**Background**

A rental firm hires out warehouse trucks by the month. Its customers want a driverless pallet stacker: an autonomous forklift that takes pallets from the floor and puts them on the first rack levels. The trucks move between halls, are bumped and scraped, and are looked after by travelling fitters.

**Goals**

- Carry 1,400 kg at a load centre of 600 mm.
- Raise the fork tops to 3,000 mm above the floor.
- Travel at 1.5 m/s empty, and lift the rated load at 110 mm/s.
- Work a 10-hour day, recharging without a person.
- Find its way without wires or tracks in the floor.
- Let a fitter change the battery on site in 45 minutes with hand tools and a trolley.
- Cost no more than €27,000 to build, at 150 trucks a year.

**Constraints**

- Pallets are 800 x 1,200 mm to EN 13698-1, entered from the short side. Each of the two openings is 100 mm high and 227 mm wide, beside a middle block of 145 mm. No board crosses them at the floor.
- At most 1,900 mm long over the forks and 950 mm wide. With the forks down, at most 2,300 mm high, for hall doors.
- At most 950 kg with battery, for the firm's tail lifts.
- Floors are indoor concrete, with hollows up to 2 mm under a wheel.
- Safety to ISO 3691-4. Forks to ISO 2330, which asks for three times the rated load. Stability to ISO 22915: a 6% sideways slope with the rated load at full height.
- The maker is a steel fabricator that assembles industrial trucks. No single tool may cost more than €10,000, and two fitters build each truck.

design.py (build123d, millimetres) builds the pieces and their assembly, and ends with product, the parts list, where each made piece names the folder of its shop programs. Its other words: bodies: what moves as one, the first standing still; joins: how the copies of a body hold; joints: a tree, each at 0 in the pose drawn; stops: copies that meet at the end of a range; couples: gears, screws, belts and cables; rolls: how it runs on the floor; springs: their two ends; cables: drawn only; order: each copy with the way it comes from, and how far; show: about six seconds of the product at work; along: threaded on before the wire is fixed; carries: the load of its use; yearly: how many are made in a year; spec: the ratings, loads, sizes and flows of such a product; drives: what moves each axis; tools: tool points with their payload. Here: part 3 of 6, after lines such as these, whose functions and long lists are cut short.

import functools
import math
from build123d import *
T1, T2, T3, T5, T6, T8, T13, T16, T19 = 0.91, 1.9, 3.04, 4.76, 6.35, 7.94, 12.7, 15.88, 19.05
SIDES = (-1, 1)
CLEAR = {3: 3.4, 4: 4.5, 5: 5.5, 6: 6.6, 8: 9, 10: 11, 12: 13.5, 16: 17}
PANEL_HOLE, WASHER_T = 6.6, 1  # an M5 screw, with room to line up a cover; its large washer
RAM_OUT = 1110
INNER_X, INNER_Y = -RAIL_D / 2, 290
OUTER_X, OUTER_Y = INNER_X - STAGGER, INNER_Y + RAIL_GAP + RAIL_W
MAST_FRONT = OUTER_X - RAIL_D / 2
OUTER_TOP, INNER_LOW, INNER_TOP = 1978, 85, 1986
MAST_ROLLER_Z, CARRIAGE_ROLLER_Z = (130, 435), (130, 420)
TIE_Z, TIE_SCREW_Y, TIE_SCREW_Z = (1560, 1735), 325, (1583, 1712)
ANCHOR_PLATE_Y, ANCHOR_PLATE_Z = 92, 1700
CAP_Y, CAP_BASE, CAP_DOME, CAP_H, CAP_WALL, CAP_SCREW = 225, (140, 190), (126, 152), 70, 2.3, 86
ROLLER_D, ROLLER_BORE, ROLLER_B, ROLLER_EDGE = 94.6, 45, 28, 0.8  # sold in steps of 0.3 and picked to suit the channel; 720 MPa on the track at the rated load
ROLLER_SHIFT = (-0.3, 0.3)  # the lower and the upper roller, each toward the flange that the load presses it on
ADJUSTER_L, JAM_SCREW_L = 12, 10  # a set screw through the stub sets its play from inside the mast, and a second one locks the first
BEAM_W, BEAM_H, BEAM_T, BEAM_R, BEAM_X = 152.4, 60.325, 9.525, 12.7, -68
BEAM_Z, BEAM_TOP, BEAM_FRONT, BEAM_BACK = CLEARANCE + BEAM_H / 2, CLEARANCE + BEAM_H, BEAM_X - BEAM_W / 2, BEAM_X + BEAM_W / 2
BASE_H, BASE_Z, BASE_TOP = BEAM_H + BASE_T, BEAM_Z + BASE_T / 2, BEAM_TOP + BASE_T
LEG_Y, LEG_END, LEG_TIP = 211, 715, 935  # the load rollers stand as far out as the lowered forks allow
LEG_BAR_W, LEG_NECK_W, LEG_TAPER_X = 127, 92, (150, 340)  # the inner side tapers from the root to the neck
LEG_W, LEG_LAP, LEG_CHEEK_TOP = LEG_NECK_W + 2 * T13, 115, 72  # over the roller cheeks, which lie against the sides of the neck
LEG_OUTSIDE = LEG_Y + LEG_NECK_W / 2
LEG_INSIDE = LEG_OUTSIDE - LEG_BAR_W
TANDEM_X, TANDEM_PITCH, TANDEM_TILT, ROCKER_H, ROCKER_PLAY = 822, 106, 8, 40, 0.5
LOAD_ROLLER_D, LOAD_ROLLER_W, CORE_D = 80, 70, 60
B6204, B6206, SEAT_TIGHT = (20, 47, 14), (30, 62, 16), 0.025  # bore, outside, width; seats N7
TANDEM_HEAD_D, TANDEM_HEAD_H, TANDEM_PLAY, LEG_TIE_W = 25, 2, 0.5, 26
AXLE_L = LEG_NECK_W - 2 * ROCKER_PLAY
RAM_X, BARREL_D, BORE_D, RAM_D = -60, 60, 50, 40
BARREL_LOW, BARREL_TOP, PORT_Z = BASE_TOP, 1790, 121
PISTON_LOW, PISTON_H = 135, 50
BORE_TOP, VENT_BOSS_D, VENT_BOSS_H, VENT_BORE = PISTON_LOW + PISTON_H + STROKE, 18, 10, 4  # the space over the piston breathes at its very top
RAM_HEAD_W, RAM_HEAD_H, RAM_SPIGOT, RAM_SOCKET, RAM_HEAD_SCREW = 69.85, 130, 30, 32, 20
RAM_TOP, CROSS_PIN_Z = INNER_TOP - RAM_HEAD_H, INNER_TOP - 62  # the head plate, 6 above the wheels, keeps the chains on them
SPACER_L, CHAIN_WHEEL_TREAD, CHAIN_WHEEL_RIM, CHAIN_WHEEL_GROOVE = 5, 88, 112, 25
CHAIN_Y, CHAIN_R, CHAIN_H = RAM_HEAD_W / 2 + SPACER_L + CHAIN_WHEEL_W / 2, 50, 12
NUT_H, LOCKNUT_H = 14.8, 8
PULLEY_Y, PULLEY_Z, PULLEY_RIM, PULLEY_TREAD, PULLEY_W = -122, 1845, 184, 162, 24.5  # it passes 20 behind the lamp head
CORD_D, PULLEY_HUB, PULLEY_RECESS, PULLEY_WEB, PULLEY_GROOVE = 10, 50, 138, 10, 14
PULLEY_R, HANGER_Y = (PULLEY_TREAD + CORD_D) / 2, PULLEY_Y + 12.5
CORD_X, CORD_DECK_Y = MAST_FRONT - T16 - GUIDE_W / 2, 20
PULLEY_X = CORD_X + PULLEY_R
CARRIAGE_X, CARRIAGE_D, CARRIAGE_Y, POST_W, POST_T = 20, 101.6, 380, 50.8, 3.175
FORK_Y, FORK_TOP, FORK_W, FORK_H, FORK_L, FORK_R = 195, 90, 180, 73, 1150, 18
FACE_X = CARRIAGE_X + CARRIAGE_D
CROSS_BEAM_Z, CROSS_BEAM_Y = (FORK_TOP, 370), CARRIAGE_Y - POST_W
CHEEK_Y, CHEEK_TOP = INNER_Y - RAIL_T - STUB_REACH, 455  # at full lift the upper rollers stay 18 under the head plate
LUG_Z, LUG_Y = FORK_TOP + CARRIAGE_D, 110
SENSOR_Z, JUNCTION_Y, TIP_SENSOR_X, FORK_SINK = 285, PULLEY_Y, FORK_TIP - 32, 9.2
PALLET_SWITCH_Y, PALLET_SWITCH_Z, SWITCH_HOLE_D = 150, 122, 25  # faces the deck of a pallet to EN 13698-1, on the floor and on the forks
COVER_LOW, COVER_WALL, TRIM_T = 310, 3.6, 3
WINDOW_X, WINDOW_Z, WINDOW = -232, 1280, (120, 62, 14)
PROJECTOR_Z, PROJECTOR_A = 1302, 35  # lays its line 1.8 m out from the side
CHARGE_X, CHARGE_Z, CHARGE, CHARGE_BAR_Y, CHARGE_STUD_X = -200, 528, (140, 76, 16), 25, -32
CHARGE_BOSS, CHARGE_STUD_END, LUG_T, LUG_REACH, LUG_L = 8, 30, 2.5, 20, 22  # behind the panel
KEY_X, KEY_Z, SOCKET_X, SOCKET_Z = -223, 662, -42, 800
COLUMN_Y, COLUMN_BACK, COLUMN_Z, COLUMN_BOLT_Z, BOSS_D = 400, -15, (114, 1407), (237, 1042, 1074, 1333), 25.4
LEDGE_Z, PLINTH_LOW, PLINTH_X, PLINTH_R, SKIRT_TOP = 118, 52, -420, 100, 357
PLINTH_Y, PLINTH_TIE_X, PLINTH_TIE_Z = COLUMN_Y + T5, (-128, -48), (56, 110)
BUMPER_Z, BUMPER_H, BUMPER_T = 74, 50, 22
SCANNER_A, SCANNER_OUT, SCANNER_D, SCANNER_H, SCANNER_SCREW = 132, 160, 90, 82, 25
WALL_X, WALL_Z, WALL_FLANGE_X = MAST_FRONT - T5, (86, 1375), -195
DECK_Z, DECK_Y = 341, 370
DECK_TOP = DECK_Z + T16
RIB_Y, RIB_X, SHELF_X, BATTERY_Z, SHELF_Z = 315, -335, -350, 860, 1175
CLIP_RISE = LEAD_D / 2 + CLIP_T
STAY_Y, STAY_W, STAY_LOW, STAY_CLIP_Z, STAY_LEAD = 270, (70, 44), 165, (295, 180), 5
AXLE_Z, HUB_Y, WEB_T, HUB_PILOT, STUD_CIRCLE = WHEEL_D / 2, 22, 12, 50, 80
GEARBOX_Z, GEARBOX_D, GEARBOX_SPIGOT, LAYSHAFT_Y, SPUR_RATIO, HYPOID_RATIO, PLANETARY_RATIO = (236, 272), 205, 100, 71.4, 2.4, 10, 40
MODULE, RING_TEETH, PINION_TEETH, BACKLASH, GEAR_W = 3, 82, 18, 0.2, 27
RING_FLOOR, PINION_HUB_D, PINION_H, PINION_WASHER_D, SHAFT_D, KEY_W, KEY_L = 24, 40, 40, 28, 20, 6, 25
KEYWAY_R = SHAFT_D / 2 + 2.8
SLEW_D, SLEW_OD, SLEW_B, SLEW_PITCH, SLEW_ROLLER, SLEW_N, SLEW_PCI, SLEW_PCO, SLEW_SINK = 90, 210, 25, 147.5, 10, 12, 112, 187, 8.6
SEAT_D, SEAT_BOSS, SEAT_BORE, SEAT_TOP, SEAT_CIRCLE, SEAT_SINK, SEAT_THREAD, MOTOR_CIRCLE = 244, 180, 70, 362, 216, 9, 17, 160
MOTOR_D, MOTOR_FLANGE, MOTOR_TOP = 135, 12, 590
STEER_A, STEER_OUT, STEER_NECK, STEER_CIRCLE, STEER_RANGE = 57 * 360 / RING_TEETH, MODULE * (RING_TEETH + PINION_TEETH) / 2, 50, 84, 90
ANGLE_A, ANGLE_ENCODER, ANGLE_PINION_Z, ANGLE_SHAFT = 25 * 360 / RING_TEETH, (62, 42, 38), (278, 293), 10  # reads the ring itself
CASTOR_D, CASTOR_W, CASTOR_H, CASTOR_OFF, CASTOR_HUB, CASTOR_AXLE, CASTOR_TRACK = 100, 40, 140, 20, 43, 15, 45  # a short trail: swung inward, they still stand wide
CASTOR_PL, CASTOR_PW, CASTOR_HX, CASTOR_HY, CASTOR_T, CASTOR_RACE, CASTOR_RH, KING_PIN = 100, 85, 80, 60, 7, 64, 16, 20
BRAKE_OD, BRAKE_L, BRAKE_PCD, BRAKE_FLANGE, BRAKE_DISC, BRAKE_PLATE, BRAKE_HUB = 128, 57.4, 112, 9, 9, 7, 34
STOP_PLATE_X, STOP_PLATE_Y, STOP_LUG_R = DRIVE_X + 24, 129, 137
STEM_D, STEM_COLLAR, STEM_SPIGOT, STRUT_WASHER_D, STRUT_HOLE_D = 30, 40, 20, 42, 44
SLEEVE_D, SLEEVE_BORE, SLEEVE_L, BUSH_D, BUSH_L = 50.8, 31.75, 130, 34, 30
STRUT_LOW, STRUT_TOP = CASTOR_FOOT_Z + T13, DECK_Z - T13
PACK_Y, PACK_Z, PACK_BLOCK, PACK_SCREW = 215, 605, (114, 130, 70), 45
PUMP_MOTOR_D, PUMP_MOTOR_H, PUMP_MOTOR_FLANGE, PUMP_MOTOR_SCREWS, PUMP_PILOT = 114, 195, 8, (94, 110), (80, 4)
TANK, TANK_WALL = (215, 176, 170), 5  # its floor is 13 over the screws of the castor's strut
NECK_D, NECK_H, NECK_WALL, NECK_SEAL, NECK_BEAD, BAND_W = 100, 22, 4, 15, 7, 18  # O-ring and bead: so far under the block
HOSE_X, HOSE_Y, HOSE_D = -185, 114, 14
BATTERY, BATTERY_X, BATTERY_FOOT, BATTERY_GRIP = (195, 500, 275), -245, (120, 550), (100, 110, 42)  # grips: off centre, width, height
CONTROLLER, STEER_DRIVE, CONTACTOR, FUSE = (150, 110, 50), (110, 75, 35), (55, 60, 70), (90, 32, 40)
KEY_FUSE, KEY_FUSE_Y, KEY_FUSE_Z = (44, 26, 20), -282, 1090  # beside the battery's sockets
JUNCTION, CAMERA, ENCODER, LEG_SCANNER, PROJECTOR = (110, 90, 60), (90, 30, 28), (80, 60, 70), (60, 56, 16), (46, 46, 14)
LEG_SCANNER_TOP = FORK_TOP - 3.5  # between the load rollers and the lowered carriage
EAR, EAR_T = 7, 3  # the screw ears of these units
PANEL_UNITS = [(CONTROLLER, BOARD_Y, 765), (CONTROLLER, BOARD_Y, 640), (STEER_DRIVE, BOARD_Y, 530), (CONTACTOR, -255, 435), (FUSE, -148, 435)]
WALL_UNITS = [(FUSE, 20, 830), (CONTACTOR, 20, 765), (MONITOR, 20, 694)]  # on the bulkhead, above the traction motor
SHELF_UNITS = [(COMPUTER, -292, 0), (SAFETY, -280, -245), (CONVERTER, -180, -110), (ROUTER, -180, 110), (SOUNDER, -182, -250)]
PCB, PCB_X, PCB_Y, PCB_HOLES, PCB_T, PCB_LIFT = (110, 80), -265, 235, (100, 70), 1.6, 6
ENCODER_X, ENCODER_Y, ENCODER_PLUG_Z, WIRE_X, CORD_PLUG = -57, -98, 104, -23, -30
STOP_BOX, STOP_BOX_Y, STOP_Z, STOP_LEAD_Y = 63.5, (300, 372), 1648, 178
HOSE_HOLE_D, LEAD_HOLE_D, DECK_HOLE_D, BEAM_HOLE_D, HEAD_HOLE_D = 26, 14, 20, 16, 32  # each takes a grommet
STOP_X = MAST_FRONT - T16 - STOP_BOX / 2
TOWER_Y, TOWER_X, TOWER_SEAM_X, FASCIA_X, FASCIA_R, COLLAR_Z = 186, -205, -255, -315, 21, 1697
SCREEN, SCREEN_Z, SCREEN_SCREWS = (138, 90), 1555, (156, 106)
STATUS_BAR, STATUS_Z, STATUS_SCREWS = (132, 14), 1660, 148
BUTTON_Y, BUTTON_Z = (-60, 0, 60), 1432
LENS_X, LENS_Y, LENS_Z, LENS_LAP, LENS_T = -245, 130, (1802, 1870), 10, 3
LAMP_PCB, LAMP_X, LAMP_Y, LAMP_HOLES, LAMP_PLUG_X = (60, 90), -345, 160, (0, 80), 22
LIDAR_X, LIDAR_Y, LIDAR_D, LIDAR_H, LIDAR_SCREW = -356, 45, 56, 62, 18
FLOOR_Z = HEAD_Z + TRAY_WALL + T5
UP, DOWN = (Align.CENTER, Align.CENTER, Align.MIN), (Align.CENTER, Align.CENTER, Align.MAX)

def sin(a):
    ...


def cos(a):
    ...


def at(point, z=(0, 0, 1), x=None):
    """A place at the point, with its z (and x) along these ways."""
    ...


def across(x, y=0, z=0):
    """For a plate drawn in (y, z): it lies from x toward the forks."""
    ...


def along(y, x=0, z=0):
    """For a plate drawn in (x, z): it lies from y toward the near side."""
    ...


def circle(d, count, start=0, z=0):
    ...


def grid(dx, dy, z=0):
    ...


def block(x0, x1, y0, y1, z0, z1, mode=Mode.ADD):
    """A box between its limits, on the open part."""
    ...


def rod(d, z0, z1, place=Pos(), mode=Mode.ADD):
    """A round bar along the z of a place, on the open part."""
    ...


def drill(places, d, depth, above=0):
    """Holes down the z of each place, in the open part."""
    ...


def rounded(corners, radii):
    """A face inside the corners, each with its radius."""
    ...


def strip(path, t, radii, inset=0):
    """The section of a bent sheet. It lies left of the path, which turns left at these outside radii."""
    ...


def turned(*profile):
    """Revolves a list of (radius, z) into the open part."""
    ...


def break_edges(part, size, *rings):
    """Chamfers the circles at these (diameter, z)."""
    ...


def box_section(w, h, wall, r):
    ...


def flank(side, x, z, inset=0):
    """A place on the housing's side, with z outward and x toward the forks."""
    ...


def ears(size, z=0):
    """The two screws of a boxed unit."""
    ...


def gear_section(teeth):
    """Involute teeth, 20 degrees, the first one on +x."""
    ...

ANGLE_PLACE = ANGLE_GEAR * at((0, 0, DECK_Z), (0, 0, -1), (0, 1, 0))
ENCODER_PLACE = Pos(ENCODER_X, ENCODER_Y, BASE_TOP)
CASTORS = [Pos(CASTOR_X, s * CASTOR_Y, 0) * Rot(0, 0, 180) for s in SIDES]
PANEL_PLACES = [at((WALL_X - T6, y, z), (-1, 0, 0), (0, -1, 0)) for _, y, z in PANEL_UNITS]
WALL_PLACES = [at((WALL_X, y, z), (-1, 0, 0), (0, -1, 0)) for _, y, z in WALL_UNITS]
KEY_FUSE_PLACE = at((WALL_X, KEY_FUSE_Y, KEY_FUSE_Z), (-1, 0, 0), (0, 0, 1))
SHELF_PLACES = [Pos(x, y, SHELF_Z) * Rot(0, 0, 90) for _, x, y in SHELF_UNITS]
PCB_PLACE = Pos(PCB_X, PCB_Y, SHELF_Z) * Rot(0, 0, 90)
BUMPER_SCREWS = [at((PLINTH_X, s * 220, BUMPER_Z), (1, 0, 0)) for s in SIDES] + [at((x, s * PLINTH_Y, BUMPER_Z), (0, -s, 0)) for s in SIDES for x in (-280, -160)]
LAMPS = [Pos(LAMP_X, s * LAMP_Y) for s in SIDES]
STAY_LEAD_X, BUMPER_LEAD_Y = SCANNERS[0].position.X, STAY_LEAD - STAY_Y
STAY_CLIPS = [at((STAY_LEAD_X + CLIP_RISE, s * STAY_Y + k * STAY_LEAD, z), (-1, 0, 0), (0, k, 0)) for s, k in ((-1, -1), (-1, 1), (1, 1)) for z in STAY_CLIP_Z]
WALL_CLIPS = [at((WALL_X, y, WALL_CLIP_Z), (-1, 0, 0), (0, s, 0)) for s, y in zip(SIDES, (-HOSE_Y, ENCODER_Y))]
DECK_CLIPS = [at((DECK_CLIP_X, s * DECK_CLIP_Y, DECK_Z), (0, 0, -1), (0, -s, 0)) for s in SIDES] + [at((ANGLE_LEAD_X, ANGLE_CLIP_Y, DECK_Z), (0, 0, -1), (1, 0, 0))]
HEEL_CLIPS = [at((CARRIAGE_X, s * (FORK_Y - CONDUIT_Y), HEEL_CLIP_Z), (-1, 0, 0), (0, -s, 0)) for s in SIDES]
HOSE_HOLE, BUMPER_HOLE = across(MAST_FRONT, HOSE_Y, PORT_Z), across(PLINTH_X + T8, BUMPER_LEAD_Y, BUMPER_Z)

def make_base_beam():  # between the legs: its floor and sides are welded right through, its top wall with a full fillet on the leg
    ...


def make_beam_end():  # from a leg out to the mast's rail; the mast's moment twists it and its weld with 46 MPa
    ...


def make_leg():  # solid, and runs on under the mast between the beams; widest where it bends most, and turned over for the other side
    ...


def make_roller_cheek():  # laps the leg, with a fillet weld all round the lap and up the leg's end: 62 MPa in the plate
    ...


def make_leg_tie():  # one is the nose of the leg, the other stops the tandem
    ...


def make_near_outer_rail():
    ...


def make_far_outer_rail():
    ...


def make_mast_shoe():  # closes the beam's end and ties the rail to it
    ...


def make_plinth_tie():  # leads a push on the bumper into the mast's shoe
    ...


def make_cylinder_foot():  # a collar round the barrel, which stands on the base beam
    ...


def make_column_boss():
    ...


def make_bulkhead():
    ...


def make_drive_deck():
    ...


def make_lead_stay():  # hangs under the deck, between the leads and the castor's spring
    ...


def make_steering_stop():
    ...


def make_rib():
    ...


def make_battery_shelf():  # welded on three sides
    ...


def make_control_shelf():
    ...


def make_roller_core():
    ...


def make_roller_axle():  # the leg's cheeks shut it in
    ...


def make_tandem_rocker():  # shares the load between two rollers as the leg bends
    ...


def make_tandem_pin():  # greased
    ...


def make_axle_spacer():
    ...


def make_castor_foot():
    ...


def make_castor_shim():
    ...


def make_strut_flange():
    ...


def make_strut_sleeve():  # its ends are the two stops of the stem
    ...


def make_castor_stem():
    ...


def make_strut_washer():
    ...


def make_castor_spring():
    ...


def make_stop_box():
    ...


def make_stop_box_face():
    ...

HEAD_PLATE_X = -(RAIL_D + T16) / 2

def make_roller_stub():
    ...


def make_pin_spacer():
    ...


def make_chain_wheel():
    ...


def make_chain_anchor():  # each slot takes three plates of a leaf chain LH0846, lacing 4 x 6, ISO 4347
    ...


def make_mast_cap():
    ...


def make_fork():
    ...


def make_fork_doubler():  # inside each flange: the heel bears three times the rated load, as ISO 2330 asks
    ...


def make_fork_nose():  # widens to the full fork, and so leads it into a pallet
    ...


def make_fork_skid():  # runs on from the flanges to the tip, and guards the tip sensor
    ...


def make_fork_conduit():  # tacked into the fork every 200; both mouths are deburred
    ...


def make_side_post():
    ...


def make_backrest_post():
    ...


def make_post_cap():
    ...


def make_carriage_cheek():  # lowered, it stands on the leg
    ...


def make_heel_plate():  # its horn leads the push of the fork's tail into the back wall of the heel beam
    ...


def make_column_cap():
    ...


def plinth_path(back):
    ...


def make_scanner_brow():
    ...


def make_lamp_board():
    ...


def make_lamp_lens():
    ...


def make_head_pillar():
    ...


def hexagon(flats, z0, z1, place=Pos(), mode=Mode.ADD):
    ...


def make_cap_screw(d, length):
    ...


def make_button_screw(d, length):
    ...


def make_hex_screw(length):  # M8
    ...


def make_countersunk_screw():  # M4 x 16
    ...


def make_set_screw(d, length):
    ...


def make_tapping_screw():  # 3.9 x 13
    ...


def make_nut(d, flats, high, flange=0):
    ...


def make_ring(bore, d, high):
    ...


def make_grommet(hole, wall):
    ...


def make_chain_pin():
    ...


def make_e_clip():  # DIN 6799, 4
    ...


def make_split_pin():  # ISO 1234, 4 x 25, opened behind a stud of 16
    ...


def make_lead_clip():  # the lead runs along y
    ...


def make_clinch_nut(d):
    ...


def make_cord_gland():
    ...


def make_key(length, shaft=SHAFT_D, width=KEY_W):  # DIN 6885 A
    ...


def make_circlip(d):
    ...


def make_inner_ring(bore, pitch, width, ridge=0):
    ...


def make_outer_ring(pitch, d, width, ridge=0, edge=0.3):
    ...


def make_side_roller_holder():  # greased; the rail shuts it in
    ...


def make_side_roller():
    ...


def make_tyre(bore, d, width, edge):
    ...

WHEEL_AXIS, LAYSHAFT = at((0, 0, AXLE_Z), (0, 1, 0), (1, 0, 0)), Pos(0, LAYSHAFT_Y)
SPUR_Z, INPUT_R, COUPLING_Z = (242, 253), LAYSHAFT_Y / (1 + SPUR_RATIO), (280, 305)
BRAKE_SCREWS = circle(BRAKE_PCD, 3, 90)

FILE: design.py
ROTOR_KEY_Z = (COUPLING_Z[0] + 14, MOTOR_TOP + BRAKE_FLANGE + 10)


def make_gearbox_case():
    low, top = GEARBOX_Z
    with BuildPart() as case:
        rod(GEARBOX_D, low, top)
        rod(112, low, top - 4, LAYSHAFT)
        rod(GEARBOX_SPIGOT - 0.04, top, top + 6)
        rod(150, 44, 100, WHEEL_AXIS)
        block(-45, 45, 44, 100, AXLE_Z, low)
        block(-STOP_LUG_R + 1, -90, -12, 12, low + 4, top - 6)  # meets the stop plates at 95 degrees
        for d, z0, z1, place in ((136, 48, 84, WHEEL_AXIS), (40.1, 44, 92, WHEEL_AXIS), (22.1, 180, 262, LAYSHAFT), (2 * (LAYSHAFT_Y - INPUT_R) + 2, SPUR_Z[0] - 0.1, SPUR_Z[1] + 0.1, LAYSHAFT)):
            rod(d, z0, z1, place, Mode.SUBTRACT)
        for d, z0, z1 in ((2 * INPUT_R + 2, SPUR_Z[0] - 0.1, SPUR_Z[1] + 0.1), (20.1, 238, 262), (36.1, 261.9, top + 6)):
            rod(d, z0, z1, mode=Mode.SUBTRACT)
        drill(circle(SLEW_PCO, SLEW_N, 0, top), 8, 14)
    return case.part


def make_gearbox_input():
    with BuildPart() as shaft:
        rod(20, 238.1, 262)
        rod(2 * INPUT_R - 0.3, *SPUR_Z)
        rod(36, 262, COUPLING_Z[1])
        rod(SHAFT_D, *COUPLING_Z, mode=Mode.SUBTRACT)
        block(-KEY_W / 2, KEY_W / 2, 0, KEYWAY_R, *COUPLING_Z, Mode.SUBTRACT)
    return shaft.part


def make_gearbox_layshaft():
    with BuildPart() as shaft:
        rod(2 * (LAYSHAFT_Y - INPUT_R) - 0.3, *SPUR_Z)
        rod(22, 185, 261.9)
        rod(18, 150, 185)  # hypoid pinion
    return shaft.part


def make_gearbox_output():
    with BuildPart() as hub:
        rod(110, HUB_Y, 43.9)
        rod(HUB_PILOT - 0.05, HUB_Y - WEB_T - 1, HUB_Y)
        rod(40, 43.9, 91.9)
        rod(132, 48.1, 62)  # crown wheel
        for stud in circle(STUD_CIRCLE, 5):
            rod(10, HUB_Y - WEB_T - 14, HUB_Y, stud)
    return hub.part


def make_traction_stator():
    with BuildPart() as stator:
        rod(SEAT_BOSS - 2, SEAT_TOP, SEAT_TOP + MOTOR_FLANGE)
        rod(SEAT_BORE - 0.05, SEAT_TOP - 4, SEAT_TOP)
        rod(MOTOR_D, SEAT_TOP, MOTOR_TOP)
        for k in range(8):
            revolve(Plane.XZ * Pos(MOTOR_D / 2 - 4, 410 + 14 * k) * rounded([(0, 0), (5, 0), (5, 7), (0, 7)], []), Axis.Z, mode=Mode.SUBTRACT)  # cooling ribs
        block(-25, 25, -MOTOR_D / 2 - 16, -50, 530, 580)  # terminals of the phases and the encoder
        rod(81, 395, 560, mode=Mode.SUBTRACT)
        rod(25.1, SEAT_TOP - 4, MOTOR_TOP, mode=Mode.SUBTRACT)
        drill(circle(MOTOR_CIRCLE, 4, 45, SEAT_TOP + MOTOR_FLANGE), CLEAR[8], MOTOR_FLANGE)
        drill([Pos(0, 0, MOTOR_TOP) * p for p in BRAKE_SCREWS], 6, 17)
    return stator.part


def make_traction_rotor():
    with BuildPart() as rotor:
        rod(SHAFT_D, COUPLING_Z[0] + 2, MOTOR_TOP + 34)
        rod(25, 345, MOTOR_TOP)
        rod(80, 395.1, 559.9)
        for z in ROTOR_KEY_Z:
            add(Pos(0, 0, z) * Rot(0, 0, 90) * make_key(18), mode=Mode.SUBTRACT)
    return rotor.part


def make_brake_body():
    low = BRAKE_FLANGE + BRAKE_DISC + BRAKE_PLATE + 0.2
    with BuildPart() as body:
        rod(BRAKE_OD, low, BRAKE_L)
        break_edges(body, 1.3, (BRAKE_OD, BRAKE_L))
        for sleeve in BRAKE_SCREWS:
            rod(10, 0, low + 1, sleeve)
        rod(BRAKE_OD, 0, BRAKE_FLANGE)
        drill([Pos(0, 0, BRAKE_L)], BRAKE_HUB + 1, BRAKE_L)
        drill([Pos(0, 0, BRAKE_L) * p for p in BRAKE_SCREWS], 6.4, BRAKE_L)
    return body.part


def make_brake_armature():
    top = BRAKE_FLANGE + BRAKE_DISC + BRAKE_PLATE
    with BuildPart() as plate:
        rod(BRAKE_OD - 1, top - BRAKE_PLATE, top)
        drill([Pos(0, 0, top)], BRAKE_HUB + 1, BRAKE_PLATE)
        drill([Pos(0, 0, top) * p for p in BRAKE_SCREWS], 10.4, BRAKE_PLATE)
    return plate.part

def make_brake_disc():
    top = BRAKE_FLANGE + 20
    with BuildPart() as disc:
        rod(BRAKE_PCD - 12, BRAKE_FLANGE, BRAKE_FLANGE + BRAKE_DISC)
        rod(BRAKE_HUB, BRAKE_FLANGE, top)
        drill([Pos(0, 0, top)], SHAFT_D, 20)
        block(-KEY_W / 2, KEY_W / 2, 0, KEYWAY_R, 0, top, Mode.SUBTRACT)
    return disc.part


STEER_NOSE, PINION_KEY_Z = GEARBOX_Z[1] + PINION_H + 3, GEARBOX_Z[1] + PINION_H / 2
SERVO, SERVO_FLANGE, SERVO_CIRCLE, SERVO_PILOT, SERVO_SHAFT, SERVO_KEY = 60, 7, 70, 50, 14, 5  # 60 mm servo flange
CARRIER_Z, SERVO_Z, SERVO_TOP = (DECK_TOP + 15, DECK_TOP + 35), DECK_TOP + 85, DECK_TOP + 235
SERVO_KEY_Z, SHAFT_END = SERVO_Z - 17, at((0, 0, GEARBOX_Z[1] + 1), (0, 0, -1))


def make_steering_gearbox_case():
    with BuildPart() as case:
        with Locations((0, 0, SERVO_Z)):
            Box(SERVO, SERVO, 14, align=DOWN)
        chamfer(case.edges().filter_by(Axis.Z), 3)
        rod(64, DECK_TOP, SERVO_Z - 14)
        rod(100, DECK_TOP, DECK_TOP + 8)
        rod(STEER_NECK - 0.04, STEER_NOSE, DECK_TOP)
        for d, z0, z1 in ((25.1, STEER_NOSE, CARRIER_Z[0]), (50.2, CARRIER_Z[0] - 0.1, CARRIER_Z[1] + 0.1), (28.1, CARRIER_Z[1], SERVO_Z - 6.9), (20, CARRIER_Z[1], SERVO_Z), (SERVO_PILOT, SERVO_Z - 4, SERVO_Z)):
            rod(d, z0, z1, mode=Mode.SUBTRACT)
        drill(circle(STEER_CIRCLE, 4, 0, DECK_TOP + 8), CLEAR[6], 8)
        drill(circle(SERVO_CIRCLE, 4, 45, SERVO_Z), 5, 12)
    return case.part


def make_steering_gearbox_output():
    with BuildPart() as shaft:
        rod(SHAFT_D, GEARBOX_Z[1] + 1, DECK_TOP)
        rod(25, GEARBOX_Z[1] + PINION_H, CARRIER_Z[0])
        rod(50, *CARRIER_Z)  # planet carrier
        add(Pos(0, 0, PINION_KEY_Z) * make_key(KEY_L), mode=Mode.SUBTRACT)
        drill([SHAFT_END], 6, 16)  # tapped centre, DIN 332
    return shaft.part


def make_steering_gearbox_input():
    socket = (SERVO_Z - 31, SERVO_Z - 7)
    with BuildPart() as hub:
        rod(10, CARRIER_Z[1] + 0.2, socket[0] - 4)  # sun
        rod(28, socket[0] - 4, socket[1])
        rod(SERVO_SHAFT, *socket, mode=Mode.SUBTRACT)
        block(0, SERVO_SHAFT / 2 + 2.3, -SERVO_KEY / 2, SERVO_KEY / 2, *socket, Mode.SUBTRACT)
    return hub.part


def make_steering_stator():
    with BuildPart() as stator:
        with Locations((0, 0, SERVO_Z)):
            Box(SERVO, SERVO, 125, align=UP)
        chamfer(stator.edges().filter_by(Axis.Z), 3)
        rod(SERVO_PILOT - 0.03, SERVO_Z - 3, SERVO_Z)
        rod(56, SERVO_Z + 125, SERVO_TOP)  # encoder
        drill(circle(SERVO_CIRCLE, 4, 45, SERVO_TOP), 12, SERVO_TOP - SERVO_Z - SERVO_FLANGE)
        drill(circle(SERVO_CIRCLE, 4, 45, SERVO_TOP), CLEAR[5], SERVO_TOP - SERVO_Z)
        rod(15.1, SERVO_Z - 3, SERVO_TOP - 10, mode=Mode.SUBTRACT)
        rod(33, SERVO_Z + 25, SERVO_Z + 100, mode=Mode.SUBTRACT)
    return stator.part


def make_steering_rotor():
    with BuildPart() as rotor:
        rod(SERVO_SHAFT, SERVO_Z - 30, SERVO_Z)
        rod(15, SERVO_Z - 3, SERVO_TOP - 11)
        rod(32, SERVO_Z + 25.1, SERVO_Z + 99.9)
        add(Pos(0, 0, SERVO_KEY_Z) * make_key(18, SERVO_SHAFT, SERVO_KEY), mode=Mode.SUBTRACT)
    return rotor.part


ANGLE_PLUG = at((0, ANGLE_ENCODER[1] / 2 + 8, 24), (0, 1, 0))


def make_angle_encoder():
    with BuildPart() as case:
        add(make_unit_case(ANGLE_ENCODER))
        rod(12, -10, 0, ANGLE_PLUG)
        drill([Pos(0, 0, ANGLE_ENCODER[2])], ANGLE_SHAFT + 0.06, 25)
    return case.part


def make_angle_pinion():
    with BuildPart() as pinion:
        extrude(Pos(0, 0, ANGLE_PINION_Z[0]) * gear_section(PINION_TEETH), ANGLE_PINION_Z[1] - ANGLE_PINION_Z[0])
        rod(ANGLE_SHAFT, ANGLE_PINION_Z[1], DECK_Z - ANGLE_ENCODER[2] + 24.9)
        rod(2 * ANGLE_SHAFT, ANGLE_PINION_Z[1], DECK_Z - ANGLE_ENCODER[2] - 0.1)
    return pinion.part


CASTOR_AXIS = at((-CASTOR_OFF, 0, CASTOR_D / 2 - CASTOR_H), (0, 1, 0))


def make_castor_plate():
    floor = 2 * CASTOR_T + CASTOR_RH
    with BuildPart() as plate:
        Box(CASTOR_PL, CASTOR_PW, CASTOR_T, align=DOWN)
        fillet(plate.edges().filter_by(Axis.Z), 10)
        drill(grid(CASTOR_HX, CASTOR_HY), CLEAR[8], CASTOR_T)
        rod(0.9 * CASTOR_RACE, -CASTOR_T - 0.49 * CASTOR_RH, -CASTOR_T)  # upper race
        rod(KING_PIN, -floor - 0.2, 0)
        rod(1.5 * KING_PIN, -floor - 4.2, -floor - 0.2)  # its locked nut
    return plate.part


def make_castor_fork():
    top, axle, half = -CASTOR_T - CASTOR_RH, CASTOR_D / 2 - CASTOR_H, (CASTOR_TRACK + CASTOR_HUB) / 2
    with BuildPart() as fork:
        with BuildSketch(Plane.YZ):
            with Locations((0, top - CASTOR_H)):
                RectangleRounded(2 * (half + CASTOR_T), 2 * CASTOR_H, 2 * CASTOR_T)
                RectangleRounded(2 * half, 2 * CASTOR_H - 2 * CASTOR_T, CASTOR_T, mode=Mode.SUBTRACT)
        extrude(amount=2 * CASTOR_D, both=True)
        outline = [(CASTOR_RACE / 2, top), (-CASTOR_RACE / 2, top), (-CASTOR_RACE / 2, top - CASTOR_RH), (-CASTOR_OFF - 22, axle - 18), (16 - CASTOR_OFF, axle - 18), (CASTOR_RACE / 2, top - CASTOR_RH)]
        extrude(Plane.XZ * rounded(outline, [0, 0, 0, 10, 10]), CASTOR_D, both=True, mode=Mode.INTERSECT)
        rod(CASTOR_RACE, top, top + 0.5 * CASTOR_RH)  # lower race
        drill([Pos()], KING_PIN + 0.2, 2 * CASTOR_RH)
        rod(CASTOR_AXLE, -half, half, CASTOR_AXIS)
        rod(1.5 * CASTOR_AXLE, CASTOR_HUB - half, half - CASTOR_HUB, CASTOR_AXIS)  # between the wheels
        for s in SIDES:
            hexagon(18, half + CASTOR_T, half + CASTOR_T + 7.5, CASTOR_AXIS * Rot(90 - 90 * s, 0, 0))
    return fork.part


def make_castor_wheel():
    with BuildPart() as wheel:
        Cylinder(CASTOR_D / 2, CASTOR_W)
        fillet(wheel.edges().filter_by(GeomType.CIRCLE), 3)
        for s in SIDES:
            rod(0.66 * CASTOR_D, s * 0.2 * CASTOR_W, s * CASTOR_W, mode=Mode.SUBTRACT)
        Cylinder(22, CASTOR_HUB - 0.2)
        Cylinder(CASTOR_AXLE / 2 + 0.1, CASTOR_HUB, mode=Mode.SUBTRACT)
    return wheel.part


# Bought: hydraulics

PORT, PORT_D, PORT_PITCH = at((0, BARREL_D / 2 - 1.5, PORT_Z), (0, 1, 0)), 13.157, 1.337  # G1/4
VENT, VENT_D, VENT_PITCH = at((0, BARREL_D / 2 + VENT_BOSS_H, BORE_TOP), (0, 1, 0)), 9.728, 0.907  # G1/8
PACK_BACK = WALL_X - T19
PACK_FRONT, PACK_PORT_Z = PACK_BACK - PACK_BLOCK[0], PACK_Z - 45
PACK_X = (PACK_FRONT + PACK_BACK) / 2
PRESSURE_PORT = at((PACK_X - 25, -PACK_BLOCK[1] / 2, 12), (0, -1, 0))
PUMP_SCREWS = [Pos(PACK_X, 0) * p for p in grid(*PUMP_MOTOR_SCREWS, PACK_BLOCK[2] / 2)]
NECK = Pos(PACK_X, 0, -PACK_BLOCK[2] / 2)


def make_cylinder_barrel():
    with BuildPart() as barrel:
        rod(BARREL_D, BARREL_LOW, BARREL_TOP)
        rod(BARREL_D + 10, BARREL_TOP - 50, BARREL_TOP)  # gland with seal, wiper and guide ring
        break_edges(barrel, 1.5, (BARREL_D, BARREL_LOW), (BARREL_D + 10, BARREL_TOP))
        rod(VENT_BOSS_D, -VENT_BOSS_H - 3, 0, VENT)
        rod(RAM_D + 0.1, PISTON_LOW, BARREL_TOP, mode=Mode.SUBTRACT)
        rod(BORE_D, PISTON_LOW, BORE_TOP, mode=Mode.SUBTRACT)
        rod(24, PORT_Z - 10, PISTON_LOW, mode=Mode.SUBTRACT)
        rod(24, 0, 5, PORT, Mode.SUBTRACT)
        drill([PORT], PORT_D, 20)
        drill([VENT], VENT_D, 8)
        drill([VENT], VENT_BORE, 18)
    return barrel.part


def make_cylinder_ram():
    with BuildPart() as ram:
        rod(BORE_D - 0.1, PISTON_LOW, PISTON_LOW + PISTON_H)
        rod(RAM_D, PISTON_LOW, RAM_TOP)
        rod(RAM_SPIGOT - 0.06, RAM_TOP, RAM_TOP + RAM_SOCKET - 2)
        break_edges(ram, 1.5, (RAM_SPIGOT - 0.06, RAM_TOP + RAM_SOCKET - 2))
    return ram.part


def make_burst_valve():
    with BuildPart() as valve:
        rod(PORT_D, -12, 0)
        hexagon(19, 0, 22)
        rod(16, 22, 34)
        drill([Pos(0, 0, 34)], 6, 46)
    return valve.part


def make_breather():
    with BuildPart() as breather:
        rod(VENT_D, -6, 0)
        hexagon(13, 0, 4)
        rod(11, 4, 12)  # sintered filter
        rod(VENT_BORE, -6, 10, mode=Mode.SUBTRACT)
    return breather.part


def make_pump_block():
    _, wide, high = PACK_BLOCK
    with BuildPart() as pump:
        block(PACK_FRONT, PACK_BACK, -wide / 2, wide / 2, -high / 2, high / 2)
        front = at((PACK_FRONT, 0, 0), (-1, 0, 0), (0, 1, 0))
        rod(38, 0, 62, front)  # coil of the lowering valve
        rod(14, 62, 76, front)  # knob that opens it by hand
        rod(22, 0, 45, PRESSURE_PORT)  # pressure sensor
        rod(20, wide / 2, wide / 2 + 25, at((PACK_X, 0, 0), (0, 1, 0)))  # relief valve
        rod(18, wide / 2, PACK_Y - HOSE_Y + 9, at((HOSE_X, 0, -18), (0, -1, 0)))  # pressure port, G1/4 elbow
        rod(18, PACK_PORT_Z - PACK_Z, -18, Pos(HOSE_X, HOSE_Y - PACK_Y))
        drill([front * p for p in grid(2 * PACK_SCREW, 0)], CLEAR[10], PACK_BLOCK[0])
        drill(PUMP_SCREWS, 6, 16)
        drill([Pos(PACK_X, 0, high / 2)], PUMP_PILOT[0], PUMP_PILOT[1] + 0.5)
        rod(NECK_D - 0.1, -NECK_H, 0, NECK)  # the tank's spigot
        add(NECK * Pos(0, 0, -NECK_SEAL - 2) * make_ring(NECK_D - 5, NECK_D, 4), mode=Mode.SUBTRACT)
        add(NECK * Pos(0, 0, -NECK_BEAD - 1.6) * make_ring(NECK_D - 2, NECK_D, 3.2), mode=Mode.SUBTRACT)
        rod(70, -NECK_H - 60, 0, NECK)  # gear pump
        rod(16, 20 - NECK_H - TANK[2], 0, NECK)  # suction pipe
        rod(60, 12 - NECK_H - TANK[2], 30 - NECK_H - TANK[2], NECK)  # strainer
    return pump.part


def make_pump_motor():
    low = PACK_BLOCK[2] / 2
    with BuildPart() as motor:
        rod(PUMP_MOTOR_D - 2, low, low + PUMP_MOTOR_H, Pos(PACK_X, 0))
        fillet(motor.edges().group_by(Axis.Z)[-1], 10)
        with BuildSketch(Plane((PACK_X, 0, low))):
            RectangleRounded(*PACK_BLOCK[:2], 10)
        extrude(amount=PUMP_MOTOR_FLANGE)
        rod(PUMP_PILOT[0] - 0.04, low - PUMP_PILOT[1], low, Pos(PACK_X, 0))
        drill([Pos(0, 0, PUMP_MOTOR_FLANGE) * p for p in PUMP_SCREWS], CLEAR[6], PUMP_MOTOR_FLANGE)
        for s in SIDES:
            rod(10, 50, 72, at((PACK_X + s * 18, 0, low + 160), (0, -1, 0)))  # terminal studs
    return motor.part


def make_oil_tank():
    back, half, top = PACK_BACK + 12, TANK[1] / 2, NECK.position.Z - NECK_H
    front, low = back - TANK[0], top - TANK[2]
    with BuildPart() as tank:
        block(front, back, -half, half, low, top)
        fillet(tank.edges(), 8)
        rod(36, top - TANK_WALL, top + 24, Pos(-320, -52))  # filler with breather
        rod(NECK_D + 2 * NECK_WALL, -NECK_H, 0, NECK)
        block(front + TANK_WALL, back - TANK_WALL, TANK_WALL - half, half - TANK_WALL, low + TANK_WALL, top - TANK_WALL, Mode.SUBTRACT)
        drill([NECK], NECK_D, NECK_H + TANK_WALL)
        add(NECK * Pos(0, 0, -NECK_BEAD - 1.5) * make_ring(NECK_D - 1.5, NECK_D + 1, 3))  # the band keeps this bead in the spigot's groove
    return tank.part


def make_tank_seal():
    with BuildPart() as seal:
        Torus((NECK_D - 2) / 2, 1.5)
    return seal.part


def make_tank_band():
    bore = NECK_D + 2 * NECK_WALL
    bolt = along(0, -bore / 2 - 6, BAND_W / 2)
    with BuildPart() as band:
        add(make_ring(bore, bore + 2, BAND_W))
        rod(11, -18, 18, bolt)
        hexagon(10, 18, 24, bolt)
    return band.part


# Bought: electrics


def socket_place(size):
    return Pos(0, 0, size[2] + 6)


def make_unit_case(size):
    length, wide, high = size
    with BuildPart() as case:
        Box(length, wide, high, align=UP)
        fillet(case.edges().filter_by(Axis.Z), 4)
        with BuildSketch():
            RectangleRounded(length + 4 * EAR, min(wide - 8, 24), 4)
        extrude(amount=EAR_T)
        drill(ears(size, EAR_T), CLEAR[5], EAR_T)
    return case.part


def make_boxed_unit(size, fins=0):
    length, wide, high = size
    with BuildPart() as unit:
        add(make_unit_case(size))
        with Locations((0, 0, high)):
            Box(0.7 * length, 18, 6, align=UP)  # row of keyed sockets
        for k in range(fins):
            for s in SIDES:
                block(-length, length, s * (16 + 8 * k), s * (20 + 8 * k), high - 8, high, Mode.SUBTRACT)
    return unit.part


WIRE_OUTLET, ENCODER_PLUG = Pos(WIRE_X - ENCODER_X, 0, ENCODER[2] + 6), at((-ENCODER[0] / 2, 0, ENCODER_PLUG_Z - BASE_TOP), (-1, 0, 0))


def make_height_encoder():
    with BuildPart() as encoder:
        add(make_unit_case(ENCODER))
        rod(10, -6, 0, WIRE_OUTLET)
    return encoder.part


def make_junction_box():
    gland = Pos(CORD_PLUG, 0, JUNCTION[2])
    with BuildPart() as box:
        add(make_boxed_unit(JUNCTION))
        rod(24, 0, 20, gland)  # grips the cord
        drill([gland * Pos(0, 0, 20)], CORD_D + 0.4, 14)
    return box.part


def make_leg_scanner():  # with the forks raised it looks out over the legs
    with BuildPart() as scanner:
        Box(*LEG_SCANNER, align=UP)
        Box(LEG_SCANNER[0] + 4 * EAR, 22, EAR_T, align=UP)
        rod(50, -LEG_SCANNER[1] / 2, LEG_SCANNER_TOP - BEAM_Z, at((0, 0, 36), (0, 1, 0)))
        drill(ears(LEG_SCANNER, EAR_T), CLEAR[5], EAR_T)
    return scanner.part


def make_projector():
    with BuildPart() as lamp:
        Box(*PROJECTOR, align=UP)
        Box(PROJECTOR[0] + 4 * EAR, 22, EAR_T, align=UP)
        rod(36, 12, 44, Pos(0, 0, 4) * Rot(PROJECTOR_A, 0, 0))
        drill(ears(PROJECTOR, EAR_T), CLEAR[5], EAR_T)
    return lamp.part


def make_battery():
    deep, wide, high = BATTERY
    with BuildPart() as battery:
        Box(deep, wide, high, align=UP)
        fillet(battery.edges().filter_by(Axis.Z), 10)
        Box(BATTERY_FOOT[0] + 30, BATTERY_FOOT[1] + 30, 6, align=UP)
        block(-45, 45, -wide / 2 - 14, 0, 130, 190)  # power and management sockets
        for s in SIDES:  # grips, which also take a sling
            with BuildSketch(Plane((-deep / 2, s * BATTERY_GRIP[0], high / 2))):
                RectangleRounded(2 * BATTERY_GRIP[2], BATTERY_GRIP[1], 20)
                RectangleRounded(2 * BATTERY_GRIP[2] - 20, BATTERY_GRIP[1] - 20, 10, mode=Mode.SUBTRACT)
            extrude(amount=8, both=True)
        drill(grid(*BATTERY_FOOT, 6), CLEAR[6], 6)
    return battery.part


def make_corner_scanner():
    r = SCANNER_D / 2
    with BuildPart() as scanner:
        turned((0, 0), (r, 0), (r, 34), (r - 9, 36), (r - 4, 70), (r - 2, 70), (r - 2, SCANNER_H - 3), (r - 6, SCANNER_H), (0, SCANNER_H))
        drill([p * Rot(180, 0, 0) for p in grid(0, 2 * SCANNER_SCREW)], 5, 11)
    return scanner.part


def make_lidar():
    r = LIDAR_D / 2
    with BuildPart() as lidar:
        turned((0, 0), (r, 0), (r, -30), (r - 3, -32), (r - 6, 3 - LIDAR_H), (r - 9, -LIDAR_H), (0, -LIDAR_H))
        drill(grid(0, 2 * LIDAR_SCREW), 4, 10)
    return lidar.part


def make_obstacle_camera():
    with BuildPart() as camera:
        extrude(Plane.XZ * rounded([(28, 0), (-32, 0), (-36, -12), (6, -40), (28, -24)], [0, 0, 4, 4, 4]), 32, both=True)
        for s in SIDES:
            rod(14, -3, 2, at((-15, s * 16, -26), (-0.555, 0, -0.832)))  # lenses
        drill(grid(0, 2 * LIDAR_SCREW), 4, 10)
    return camera.part


def make_tip_sensor():
    with BuildPart() as sensor:
        block(-12, 18, -18, 18, -22, 0)
        drill(grid(0, 24), 4, 12)
    return sensor.part


def make_proximity_switch(reach):  # M12 x 1
    with BuildPart() as switch:
        rod(12, -reach, 0)
        hexagon(17, 0, 4)
        rod(11, 4, 26)
    return switch.part


def make_bumper():
    with BuildPart() as bumper:
        extrude(Pos(0, 0, BUMPER_Z) * strip(plinth_path(COLUMN_BACK), BUMPER_T, [PLINTH_R] * 2, -BUMPER_T), BUMPER_H / 2, both=True)
        outside = [e for e in bumper.edges() if abs(abs(e.center().Z - BUMPER_Z) - BUMPER_H / 2) < 0.01 and e.length > 30 and not plinth_holds(e.position_at(0.5))]
        fillet(outside, BUMPER_T - 4)
        drill(BUMPER_SCREWS, 5, 11)
        drill([BUMPER_HOLE * Pos(0, 0, -T8)], LEAD_HOLE_D + 4, 3)  # its lead leaves here
    return bumper.part


def plinth_holds(point):
    return math.hypot(max(PLINTH_X + PLINTH_R - point.X, 0), max(abs(point.Y) - PLINTH_Y + PLINTH_R, 0)) < PLINTH_R + 1


def make_charging_block():
    with BuildPart() as plate:
        Box(*CHARGE, align=UP)
        fillet(plate.edges().filter_by(Axis.Z), 8)
        for s in SIDES:
            block(8 - CHARGE[0] / 2, CHARGE[0] / 2 - 8, s * (CHARGE_BAR_Y - 8), s * (CHARGE_BAR_Y + 8), CHARGE[2] - 3, CHARGE[2], Mode.SUBTRACT)
            rod(18, -CHARGE_BOSS, 0, Pos(CHARGE_STUD_X, s * CHARGE_BAR_Y))  # insulates the stud
        drill([Pos(CHARGE_STUD_X, 0) * p for p in grid(0, 2 * CHARGE_BAR_Y, CHARGE[2])], 8.4, CHARGE[2] + CHARGE_BOSS)
        drill([Pos(-15, 0) * p * Rot(180, 0, 0) for p in grid(0, 60)], 5, 12)
    return plate.part


def make_charging_bar():
    with BuildPart() as bar:
        Box(CHARGE[0] - 16, 16, 6, align=UP)
        chamfer(bar.edges().filter_by(Axis.Y).group_by(Axis.Z)[-1], 2.5)
        rod(8, 3 - CHARGE[2] - CHARGE_STUD_END, 0, Pos(CHARGE_STUD_X, 0))  # terminal stud
    return bar.part


def make_cable_lug():  # clamped between two nuts, so that no plastic lies in the joint
    with BuildPart() as lug:
        with BuildSketch():
            SlotCenterPoint((-LUG_REACH / 2, 0), (0, 0), 16)
        extrude(amount=LUG_T)
        rod(11, 0, LUG_L, Pos(-LUG_REACH, 0))
        drill([Pos(0, 0, LUG_T)], 8.4, LUG_T)
    return lug.part


def make_panel_fitting(head, high, thread, deep):
    """A button, key switch, socket or aerial that a nut holds in one hole."""
    with BuildPart() as fitting:
        rod(head, 0, high)
        fillet(fitting.edges().group_by(Axis.Z)[-1], min(high, head) / 3)
        rod(thread, -14, 0)
        rod(thread - 3, -deep, 0)
    return fitting.part


def make_stop_body():
    with BuildPart() as body:
        rod(29.5, 0, 11)
        fillet(body.edges().group_by(Axis.Z)[-1], 1.2)
        rod(22, -13, 0)
        drill([Pos(0, 0, 11)], 18.3, 6)  # the head's stem slides here
    return body.part


def make_stop_head():
    with BuildPart() as head:
        rod(40, 20, 39)
        fillet(head.edges().group_by(Axis.Z)[-1], 9.5)
        fillet(head.edges().group_by(Axis.Z)[0], 1.5)
        rod(18, 10, 30)
    return head.part


def make_stop_nut():
    with BuildPart() as nut:
        rod(29, -8, -2)
        drill([Pos()], 22, 8)
    return nut.part


def make_stop_contacts():
    with BuildPart() as contacts:
        block(-14.75, 14.75, -14.75, 14.75, -19, -13)
        for s in SIDES:
            block(s * 0.15, s * 9.85, -19, 19, -47, -19)
    return contacts.part


def make_tube_plug():
    with BuildPart() as plug:
        extrude(rounded([(s * STOP_BOX / 2, t * STOP_BOX / 2) for s, t in ((1, 1), (-1, 1), (-1, -1), (1, -1))], [6.35] * 4), 3)
        extrude(box_section(STOP_BOX - 6.35, STOP_BOX - 6.35, 2, 3.175), -12)
        drill([Pos(0, 0, 3)], 12, 3)
    return plug.part


def make_screen_case():
    with BuildPart() as case:
        with BuildSketch():
            RectangleRounded(SCREEN_SCREWS[0] + 10, SCREEN_SCREWS[1] + 10, 6)
        extrude(amount=3)
        with BuildSketch():
            RectangleRounded(SCREEN[0] + 5, SCREEN[1] + 5, 3)
        extrude(amount=-32)
        block(-SCREEN[0] / 2, SCREEN[0] / 2, -SCREEN[1] / 2, SCREEN[1] / 2, 1, 3, Mode.SUBTRACT)
        drill(grid(*SCREEN_SCREWS, 3), CLEAR[3], 3)
    return case.part


def make_screen_face():
    with BuildPart() as face:
        Box(*SCREEN, 2, align=UP)
    return face.part


def make_status_bar():
    with BuildPart() as bar:
        with BuildSketch():
            RectangleRounded(STATUS_SCREWS + 10, STATUS_BAR[1] + 4, 4)
        extrude(amount=3)
        with BuildSketch():
            RectangleRounded(*STATUS_BAR, 3)
        extrude(amount=-12)
        drill(grid(STATUS_SCREWS, 0, 3), CLEAR[3], 3)
    return bar.part


# Places in the assembly

INNER, CARRIAGE = Pos(0, 0, RAM_OUT), Pos(0, 0, 2 * RAM_OUT)
TANDEMS = [at((TANDEM_X, s * LEG_Y, LOAD_ROLLER_D / 2), (0, -s, 0), (1, 0, 0)) for s in SIDES]
AXLES = [tandem * p for tandem in TANDEMS for p in grid(TANDEM_PITCH, 0)]
AXLE_BEARINGS = [axle * Rot(turn, 0, 0) * Pos(0, 0, LOAD_ROLLER_W / 2 - B6204[2]) for axle in AXLES for turn in (180, 0)]
ROCKERS = [tandem * Rot(turn, 0, 0) * Pos(0, 0, AXLE_L / 2 - T8) for tandem in TANDEMS for turn in (180, 0)]
TANDEM_STOP_Z = LOAD_ROLLER_D / 2 + (ROCKER_H + LEG_TIE_W * sin(TANDEM_TILT)) / 2 / cos(TANDEM_TILT)
STUBS = [INNER * at((OUTER_X + shift, s * INNER_Y, z), (0, s, 0), (1, 0, 0)) for s in SIDES for shift, z in zip(ROLLER_SHIFT, MAST_ROLLER_Z)]
STUBS += [CARRIAGE * at((INNER_X + shift, s * CHEEK_Y, z), (0, s, 0), (1, 0, 0)) for s in SIDES for shift, z in zip(ROLLER_SHIFT, CARRIAGE_ROLLER_Z)]
PIN_ENDS = [INNER * at((RAM_X, 0, CROSS_PIN_Z), (0, s, 0), (1, 0, 0)) for s in SIDES]
PIN_SPACERS = [end * Pos(0, 0, RAM_HEAD_W / 2 + k * (SPACER_L + B6206[2])) for end in PIN_ENDS for k in (0, 1)]
PULLEY = INNER * along(HANGER_Y, PULLEY_X, PULLEY_Z)
ANCHORS = [Pos(RAM_X - CHAIN_R, s * CHAIN_Y, ANCHOR_PLATE_Z + T19) for s in SIDES] + [CARRIAGE * Pos(RAM_X + CHAIN_R, s * CHAIN_Y, LUG_Z + T19) for s in SIDES]
FORKS = [CARRIAGE * Pos(0, s * FORK_Y, FORK_TOP) for s in SIDES]
CROSS_BEAMS = [CARRIAGE * at((CARRIAGE_X + CARRIAGE_D / 2, -CROSS_BEAM_Y, z + CARRIAGE_D / 2), (0, 1, 0), (1, 0, 0)) for z in CROSS_BEAM_Z]
PALLET_SWITCH = CARRIAGE * at((FACE_X, PALLET_SWITCH_Y, PALLET_SWITCH_Z), (-1, 0, 0))
CAPS = [INNER * Pos(HEAD_PLATE_X, s * CAP_Y, INNER_TOP + T19) for s in SIDES]
TIE_SCREWS = [at((MAST_FRONT - T16, s * TIE_SCREW_Y, z), (-1, 0, 0)) for s in SIDES for z in TIE_SCREW_Z]
STOP_BOXES = [at((STOP_X, s * STOP_BOX_Y[0], STOP_Z), (0, s, 0), (1, 0, 0)) for s in SIDES]
STOPS = [box * Pos(0, 0, STOP_BOX_Y[1] - STOP_BOX_Y[0] + T3) for box in STOP_BOXES]
BOSSES = [at((OUTER_X, s * OUTER_Y, z), (0, s, 0)) for s in SIDES for z in COLUMN_BOLT_Z]
COLUMN_BOLTS = [boss * Pos(0, 0, COLUMN_Y - OUTER_Y) for boss in BOSSES]
PROJECTORS = [at((WINDOW_X, s * (RIB_Y + T5), PROJECTOR_Z), (0, s, 0), (-s, 0, 0)) for s in SIDES]
LEG_SCANNER_PLACE = across(BEAM_BACK, 0, BEAM_Z)
TENSIONER = Pos(CORD_X, PULLEY_Y)
STRUTS = [place * Pos(0, 0, STRUT_TOP) for place in CASTORS]
CASTOR_WHEELS = [place * Pos(0, 0, CASTOR_H) * CASTOR_AXIS * Pos(0, 0, s * CASTOR_TRACK / 2) for place in CASTORS for s in SIDES]
POWER_PACK = Pos(0, PACK_Y, PACK_Z)
FRAME_CLIPS = STAY_CLIPS + WALL_CLIPS + DECK_CLIPS
CLIPS = FRAME_CLIPS + [CARRIAGE * place for place in HEEL_CLIPS]
CAMERA_PLACE = CARRIAGE * at((FACE_X, 0, SENSOR_Z), (-1, 0, 0), (0, 1, 0))
JUNCTION_PLACE = CARRIAGE * at((FACE_X, JUNCTION_Y, SENSOR_Z), (-1, 0, 0), (0, 0, 1))
UNITS = [(size, place) for (size, *_), place in zip(PANEL_UNITS + SHELF_UNITS, PANEL_PLACES + SHELF_PLACES)]
UNITS += [*((PROJECTOR, p) for p in PROJECTORS), (LEG_SCANNER, LEG_SCANNER_PLACE), (ENCODER, ENCODER_PLACE), (ANGLE_ENCODER, ANGLE_PLACE)]
UNITS += [*((size, place) for (size, *_), place in zip(WALL_UNITS, WALL_PLACES)), (KEY_FUSE, KEY_FUSE_PLACE), (CAMERA, CAMERA_PLACE), (JUNCTION, JUNCTION_PLACE)]
FASCIA = at((FASCIA_X, 0, 0), (-1, 0, 0), (0, -1, 0))
BUTTONS = [FASCIA * Pos(y, BUTTON_Z) for y in BUTTON_Y]
KEY_SWITCH, PENDANT = flank(-1, KEY_X, KEY_Z, COVER_WALL), along(-COLUMN_Y, SOCKET_X, SOCKET_Z)
CHARGER = flank(-1, CHARGE_X, CHARGE_Z, COVER_WALL)
BOARD_POSTS = [PCB_PLACE * p for p in grid(*PCB_HOLES)] + [lamp * p for lamp in LAMPS for p in grid(*LAMP_HOLES, FLOOR_Z)]
LENSES = [Pos(0, 0, sum(LENS_Z) / 2) * Rot(turn, 0, 0) for turn in (180, 0)]
FLIP = Rot(180, 0, 0)

CHARGE_STUDS = [CHARGER * Pos(CHARGE_STUD_X, s * CHARGE_BAR_Y, -CHARGE_BOSS) * FLIP for s in SIDES]
CHARGE_LUGS = [stud * Pos(0, 0, 6.8) for stud in CHARGE_STUDS]

if __name__ == "__main__":
    leg, cheek, leg_tie, boss, stop_plate, rib = make_leg(), make_roller_cheek(), make_leg_tie(), make_column_boss(), make_steering_stop(), make_rib()
    beam_end, plinth_tie, castor_foot, castor_shim, castor_stem = make_beam_end(), make_plinth_tie(), make_castor_foot(), make_castor_shim(), make_castor_stem()
    strut_flange, strut_sleeve, strut_washer, castor_spring, bush = make_strut_flange(), make_strut_sleeve(), make_strut_washer(), make_castor_spring(), make_ring(STEM_D + 0.03, BUSH_D + 0.04, BUSH_L)
    castor_plate, castor_fork, castor_wheel = make_castor_plate(), make_castor_fork(), make_castor_wheel()
    core, axle, axle_spacer, roller_tyre = make_roller_core(), make_roller_axle(), make_axle_spacer(), make_tyre(CORE_D + 0.06, LOAD_ROLLER_D, LOAD_ROLLER_W, 3)
    inner_6204, outer_6204 = make_inner_ring(B6204[0], 28.8, B6204[2]), make_outer_ring(28.8, *B6204[1:])
    inner_6206, outer_6206 = make_inner_ring(B6206[0], 42, B6206[2], 5), make_outer_ring(42, *B6206[1:], 5)
    roller_race, roller_ring = make_inner_ring(ROLLER_BORE, 62, ROLLER_B, 8), make_outer_ring(62, ROLLER_D, ROLLER_B, 8, ROLLER_EDGE)
    clip_20, clip_30, clip_45 = make_circlip(20), make_circlip(30), make_circlip(45)
    side_holder, side_roller, doubler, fork_nose, cord_gland, cable_lug = make_side_roller_holder(), make_side_roller(), make_fork_doubler(), make_fork_nose(), make_cord_gland(), make_cable_lug()
    stub, pin_spacer, chain_wheel, anchor = make_roller_stub(), make_pin_spacer(), make_chain_wheel(), make_chain_anchor()
    fork, skid, side_post, backrest_post = make_fork(), make_fork_skid(), make_side_post(), make_backrest_post()
    post_cap, carriage_cheek, heel_plate, mast_cap, tip_sensor = make_post_cap(), make_carriage_cheek(), make_heel_plate(), make_mast_cap(), make_tip_sensor()
    stop_box, stop_face, tube_plug, stop_body, stop_head, stop_contacts = make_stop_box(), make_stop_box_face(), make_tube_plug(), make_stop_body(), make_stop_head(), make_stop_contacts()
    brow, scanner, projector, column_cap, charging_bar = make_scanner_brow(), make_corner_scanner(), make_projector(), make_column_cap(), make_charging_bar()
    lens, pillar, lamp_board, board_spacer = make_lamp_lens(), make_head_pillar(), make_lamp_board(), make_ring(3.2, 6, PCB_LIFT)
    button, aerial, controller = make_panel_fitting(28, 4, 22, 35), make_panel_fitting(24, 85, 16, 18), make_boxed_unit(CONTROLLER, 5)
    nut_22, nut_16, stop_nut = make_nut(22, 26, 4), make_nut(16, 20, 4), make_stop_nut()
    nut_8, anchor_nut, anchor_locknut, wheel_nut = make_nut(8, 13, 6.8), make_nut(16, 24, NUT_H), make_nut(16, 24, LOCKNUT_H), make_nut(10, 15, 10, 21.8)
    washer_8, large_washer, chain_pin, e_clip, rotor_key = make_ring(8.4, 24, 2), make_ring(5.3, 15, WASHER_T), make_chain_pin(), make_e_clip(), make_key(18)
    m5x8, m5x16, m6x12, m6x16, m6x20, m6x70 = (make_cap_screw(*size) for size in ((5, 8), (5, 16), (6, 12), (6, 16), (6, 20), (6, 70)))
    m8x25, m8x50 = make_cap_screw(8, 25), make_cap_screw(8, 50)
    m10x30, m10x130, m12x30, m12x40 = (make_cap_screw(*size) for size in ((10, 30), (10, 130), (12, 30), (12, 40)))
    m3x8, m3x12, m4x8, m4x12, b5x8, m5x12, b5x16 = (make_button_screw(*size) for size in ((3, 8), (3, 12), (4, 8), (4, 12), (5, 8), (5, 12), (5, 16)))
    hex_16, countersunk, tapping, set_6, set_8 = make_hex_screw(16), make_countersunk_screw(), make_tapping_screw(), make_set_screw(6, 20), make_set_screw(8, 20)
    deck_grommet, plate_grommet, lead_grommet = make_grommet(DECK_HOLE_D, T2), make_grommet(HOSE_HOLE_D, T16), make_grommet(LEAD_HOLE_D, T5)
    mast_shoe, rocker, tandem_pin, lead_stay, conduit = make_mast_shoe(), make_tandem_rocker(), make_tandem_pin(), make_lead_stay(), make_fork_conduit()
    hex_25, adjuster, jam_screw, split_pin, lead_clip = make_hex_screw(25), make_set_screw(10, ADJUSTER_L), make_set_screw(10, JAM_SCREW_L), make_split_pin(), make_lead_clip()
    clinch_3, clinch_4, spring_washer, contactor_unit, fuse_unit = make_clinch_nut(3), make_clinch_nut(4), make_ring(8.4, 18, 2), make_boxed_unit(CONTACTOR), make_boxed_unit(FUSE)
    assembly = Compound(children=[
        at((BEAM_X, -LEG_INSIDE, BASE_Z), (0, 1, 0), (1, 0, 0)) * make_base_beam(),  # Base beam-1
        *[at((BEAM_X, s * LEG_OUTSIDE, BEAM_Z), (0, s, 0), (1, 0, 0)) * beam_end for s in SIDES],  # Beam end
        *[at((BEAM_FRONT, s * (LEG_OUTSIDE - LEG_BAR_W / 2), BEAM_Z), (1, 0, 0), (0, s, 0)) * leg for s in SIDES],  # Leg
        *[along(s * LEG_Y + k * (LEG_W - T13) / 2 + T13 / 2) * cheek for s in SIDES for k in SIDES],  # Roller cheek
        *[place * leg_tie for s in SIDES for place in (across(LEG_TIP - T13 - 2, s * LEG_Y, 36), Pos(TANDEM_X, s * LEG_Y, TANDEM_STOP_Z) * Rot(0, 0, 90))],  # Leg tie
        Pos(OUTER_X, -OUTER_Y, BEAM_TOP) * make_near_outer_rail(),  # Near outer rail-1
        Pos(OUTER_X, OUTER_Y, BEAM_TOP) * Rot(0, 0, 180) * make_far_outer_rail(),  # Far outer rail-1
        *[along(s * (OUTER_Y + T13 / 2) + T13 / 2) * mast_shoe for s in SIDES],  # Mast shoe
        *[across(x, s * (OUTER_Y + T13 + PLINTH_Y - T8) / 2, sum(PLINTH_TIE_Z) / 2) * plinth_tie for s in SIDES for x in PLINTH_TIE_X],  # Plinth tie
        Pos(RAM_X, 0, BASE_TOP) * make_cylinder_foot(),  # Cylinder foot-1
        *[place * boss for place in BOSSES],  # Column boss
        Pos() * make_bulkhead(),  # Bulkhead-1
        Pos(0, 0, DECK_Z) * make_drive_deck(),  # Drive deck-1
        *[along(s * (STOP_PLATE_Y + T13 / 2) + T13 / 2, STOP_PLATE_X, DECK_Z) * stop_plate for s in SIDES],  # Steering stop
        *[across(STAY_LEAD_X + CLIP_RISE, s * STAY_Y, DECK_Z) * lead_stay for s in SIDES],  # Lead stay
        *[along(s * (RIB_Y + T5 / 2) + T5 / 2) * rib for s in SIDES],  # Rib
        Pos(0, 0, BATTERY_Z) * make_battery_shelf(),  # Battery shelf-1
        Pos(0, 0, SHELF_Z) * make_control_shelf(),  # Control shelf-1
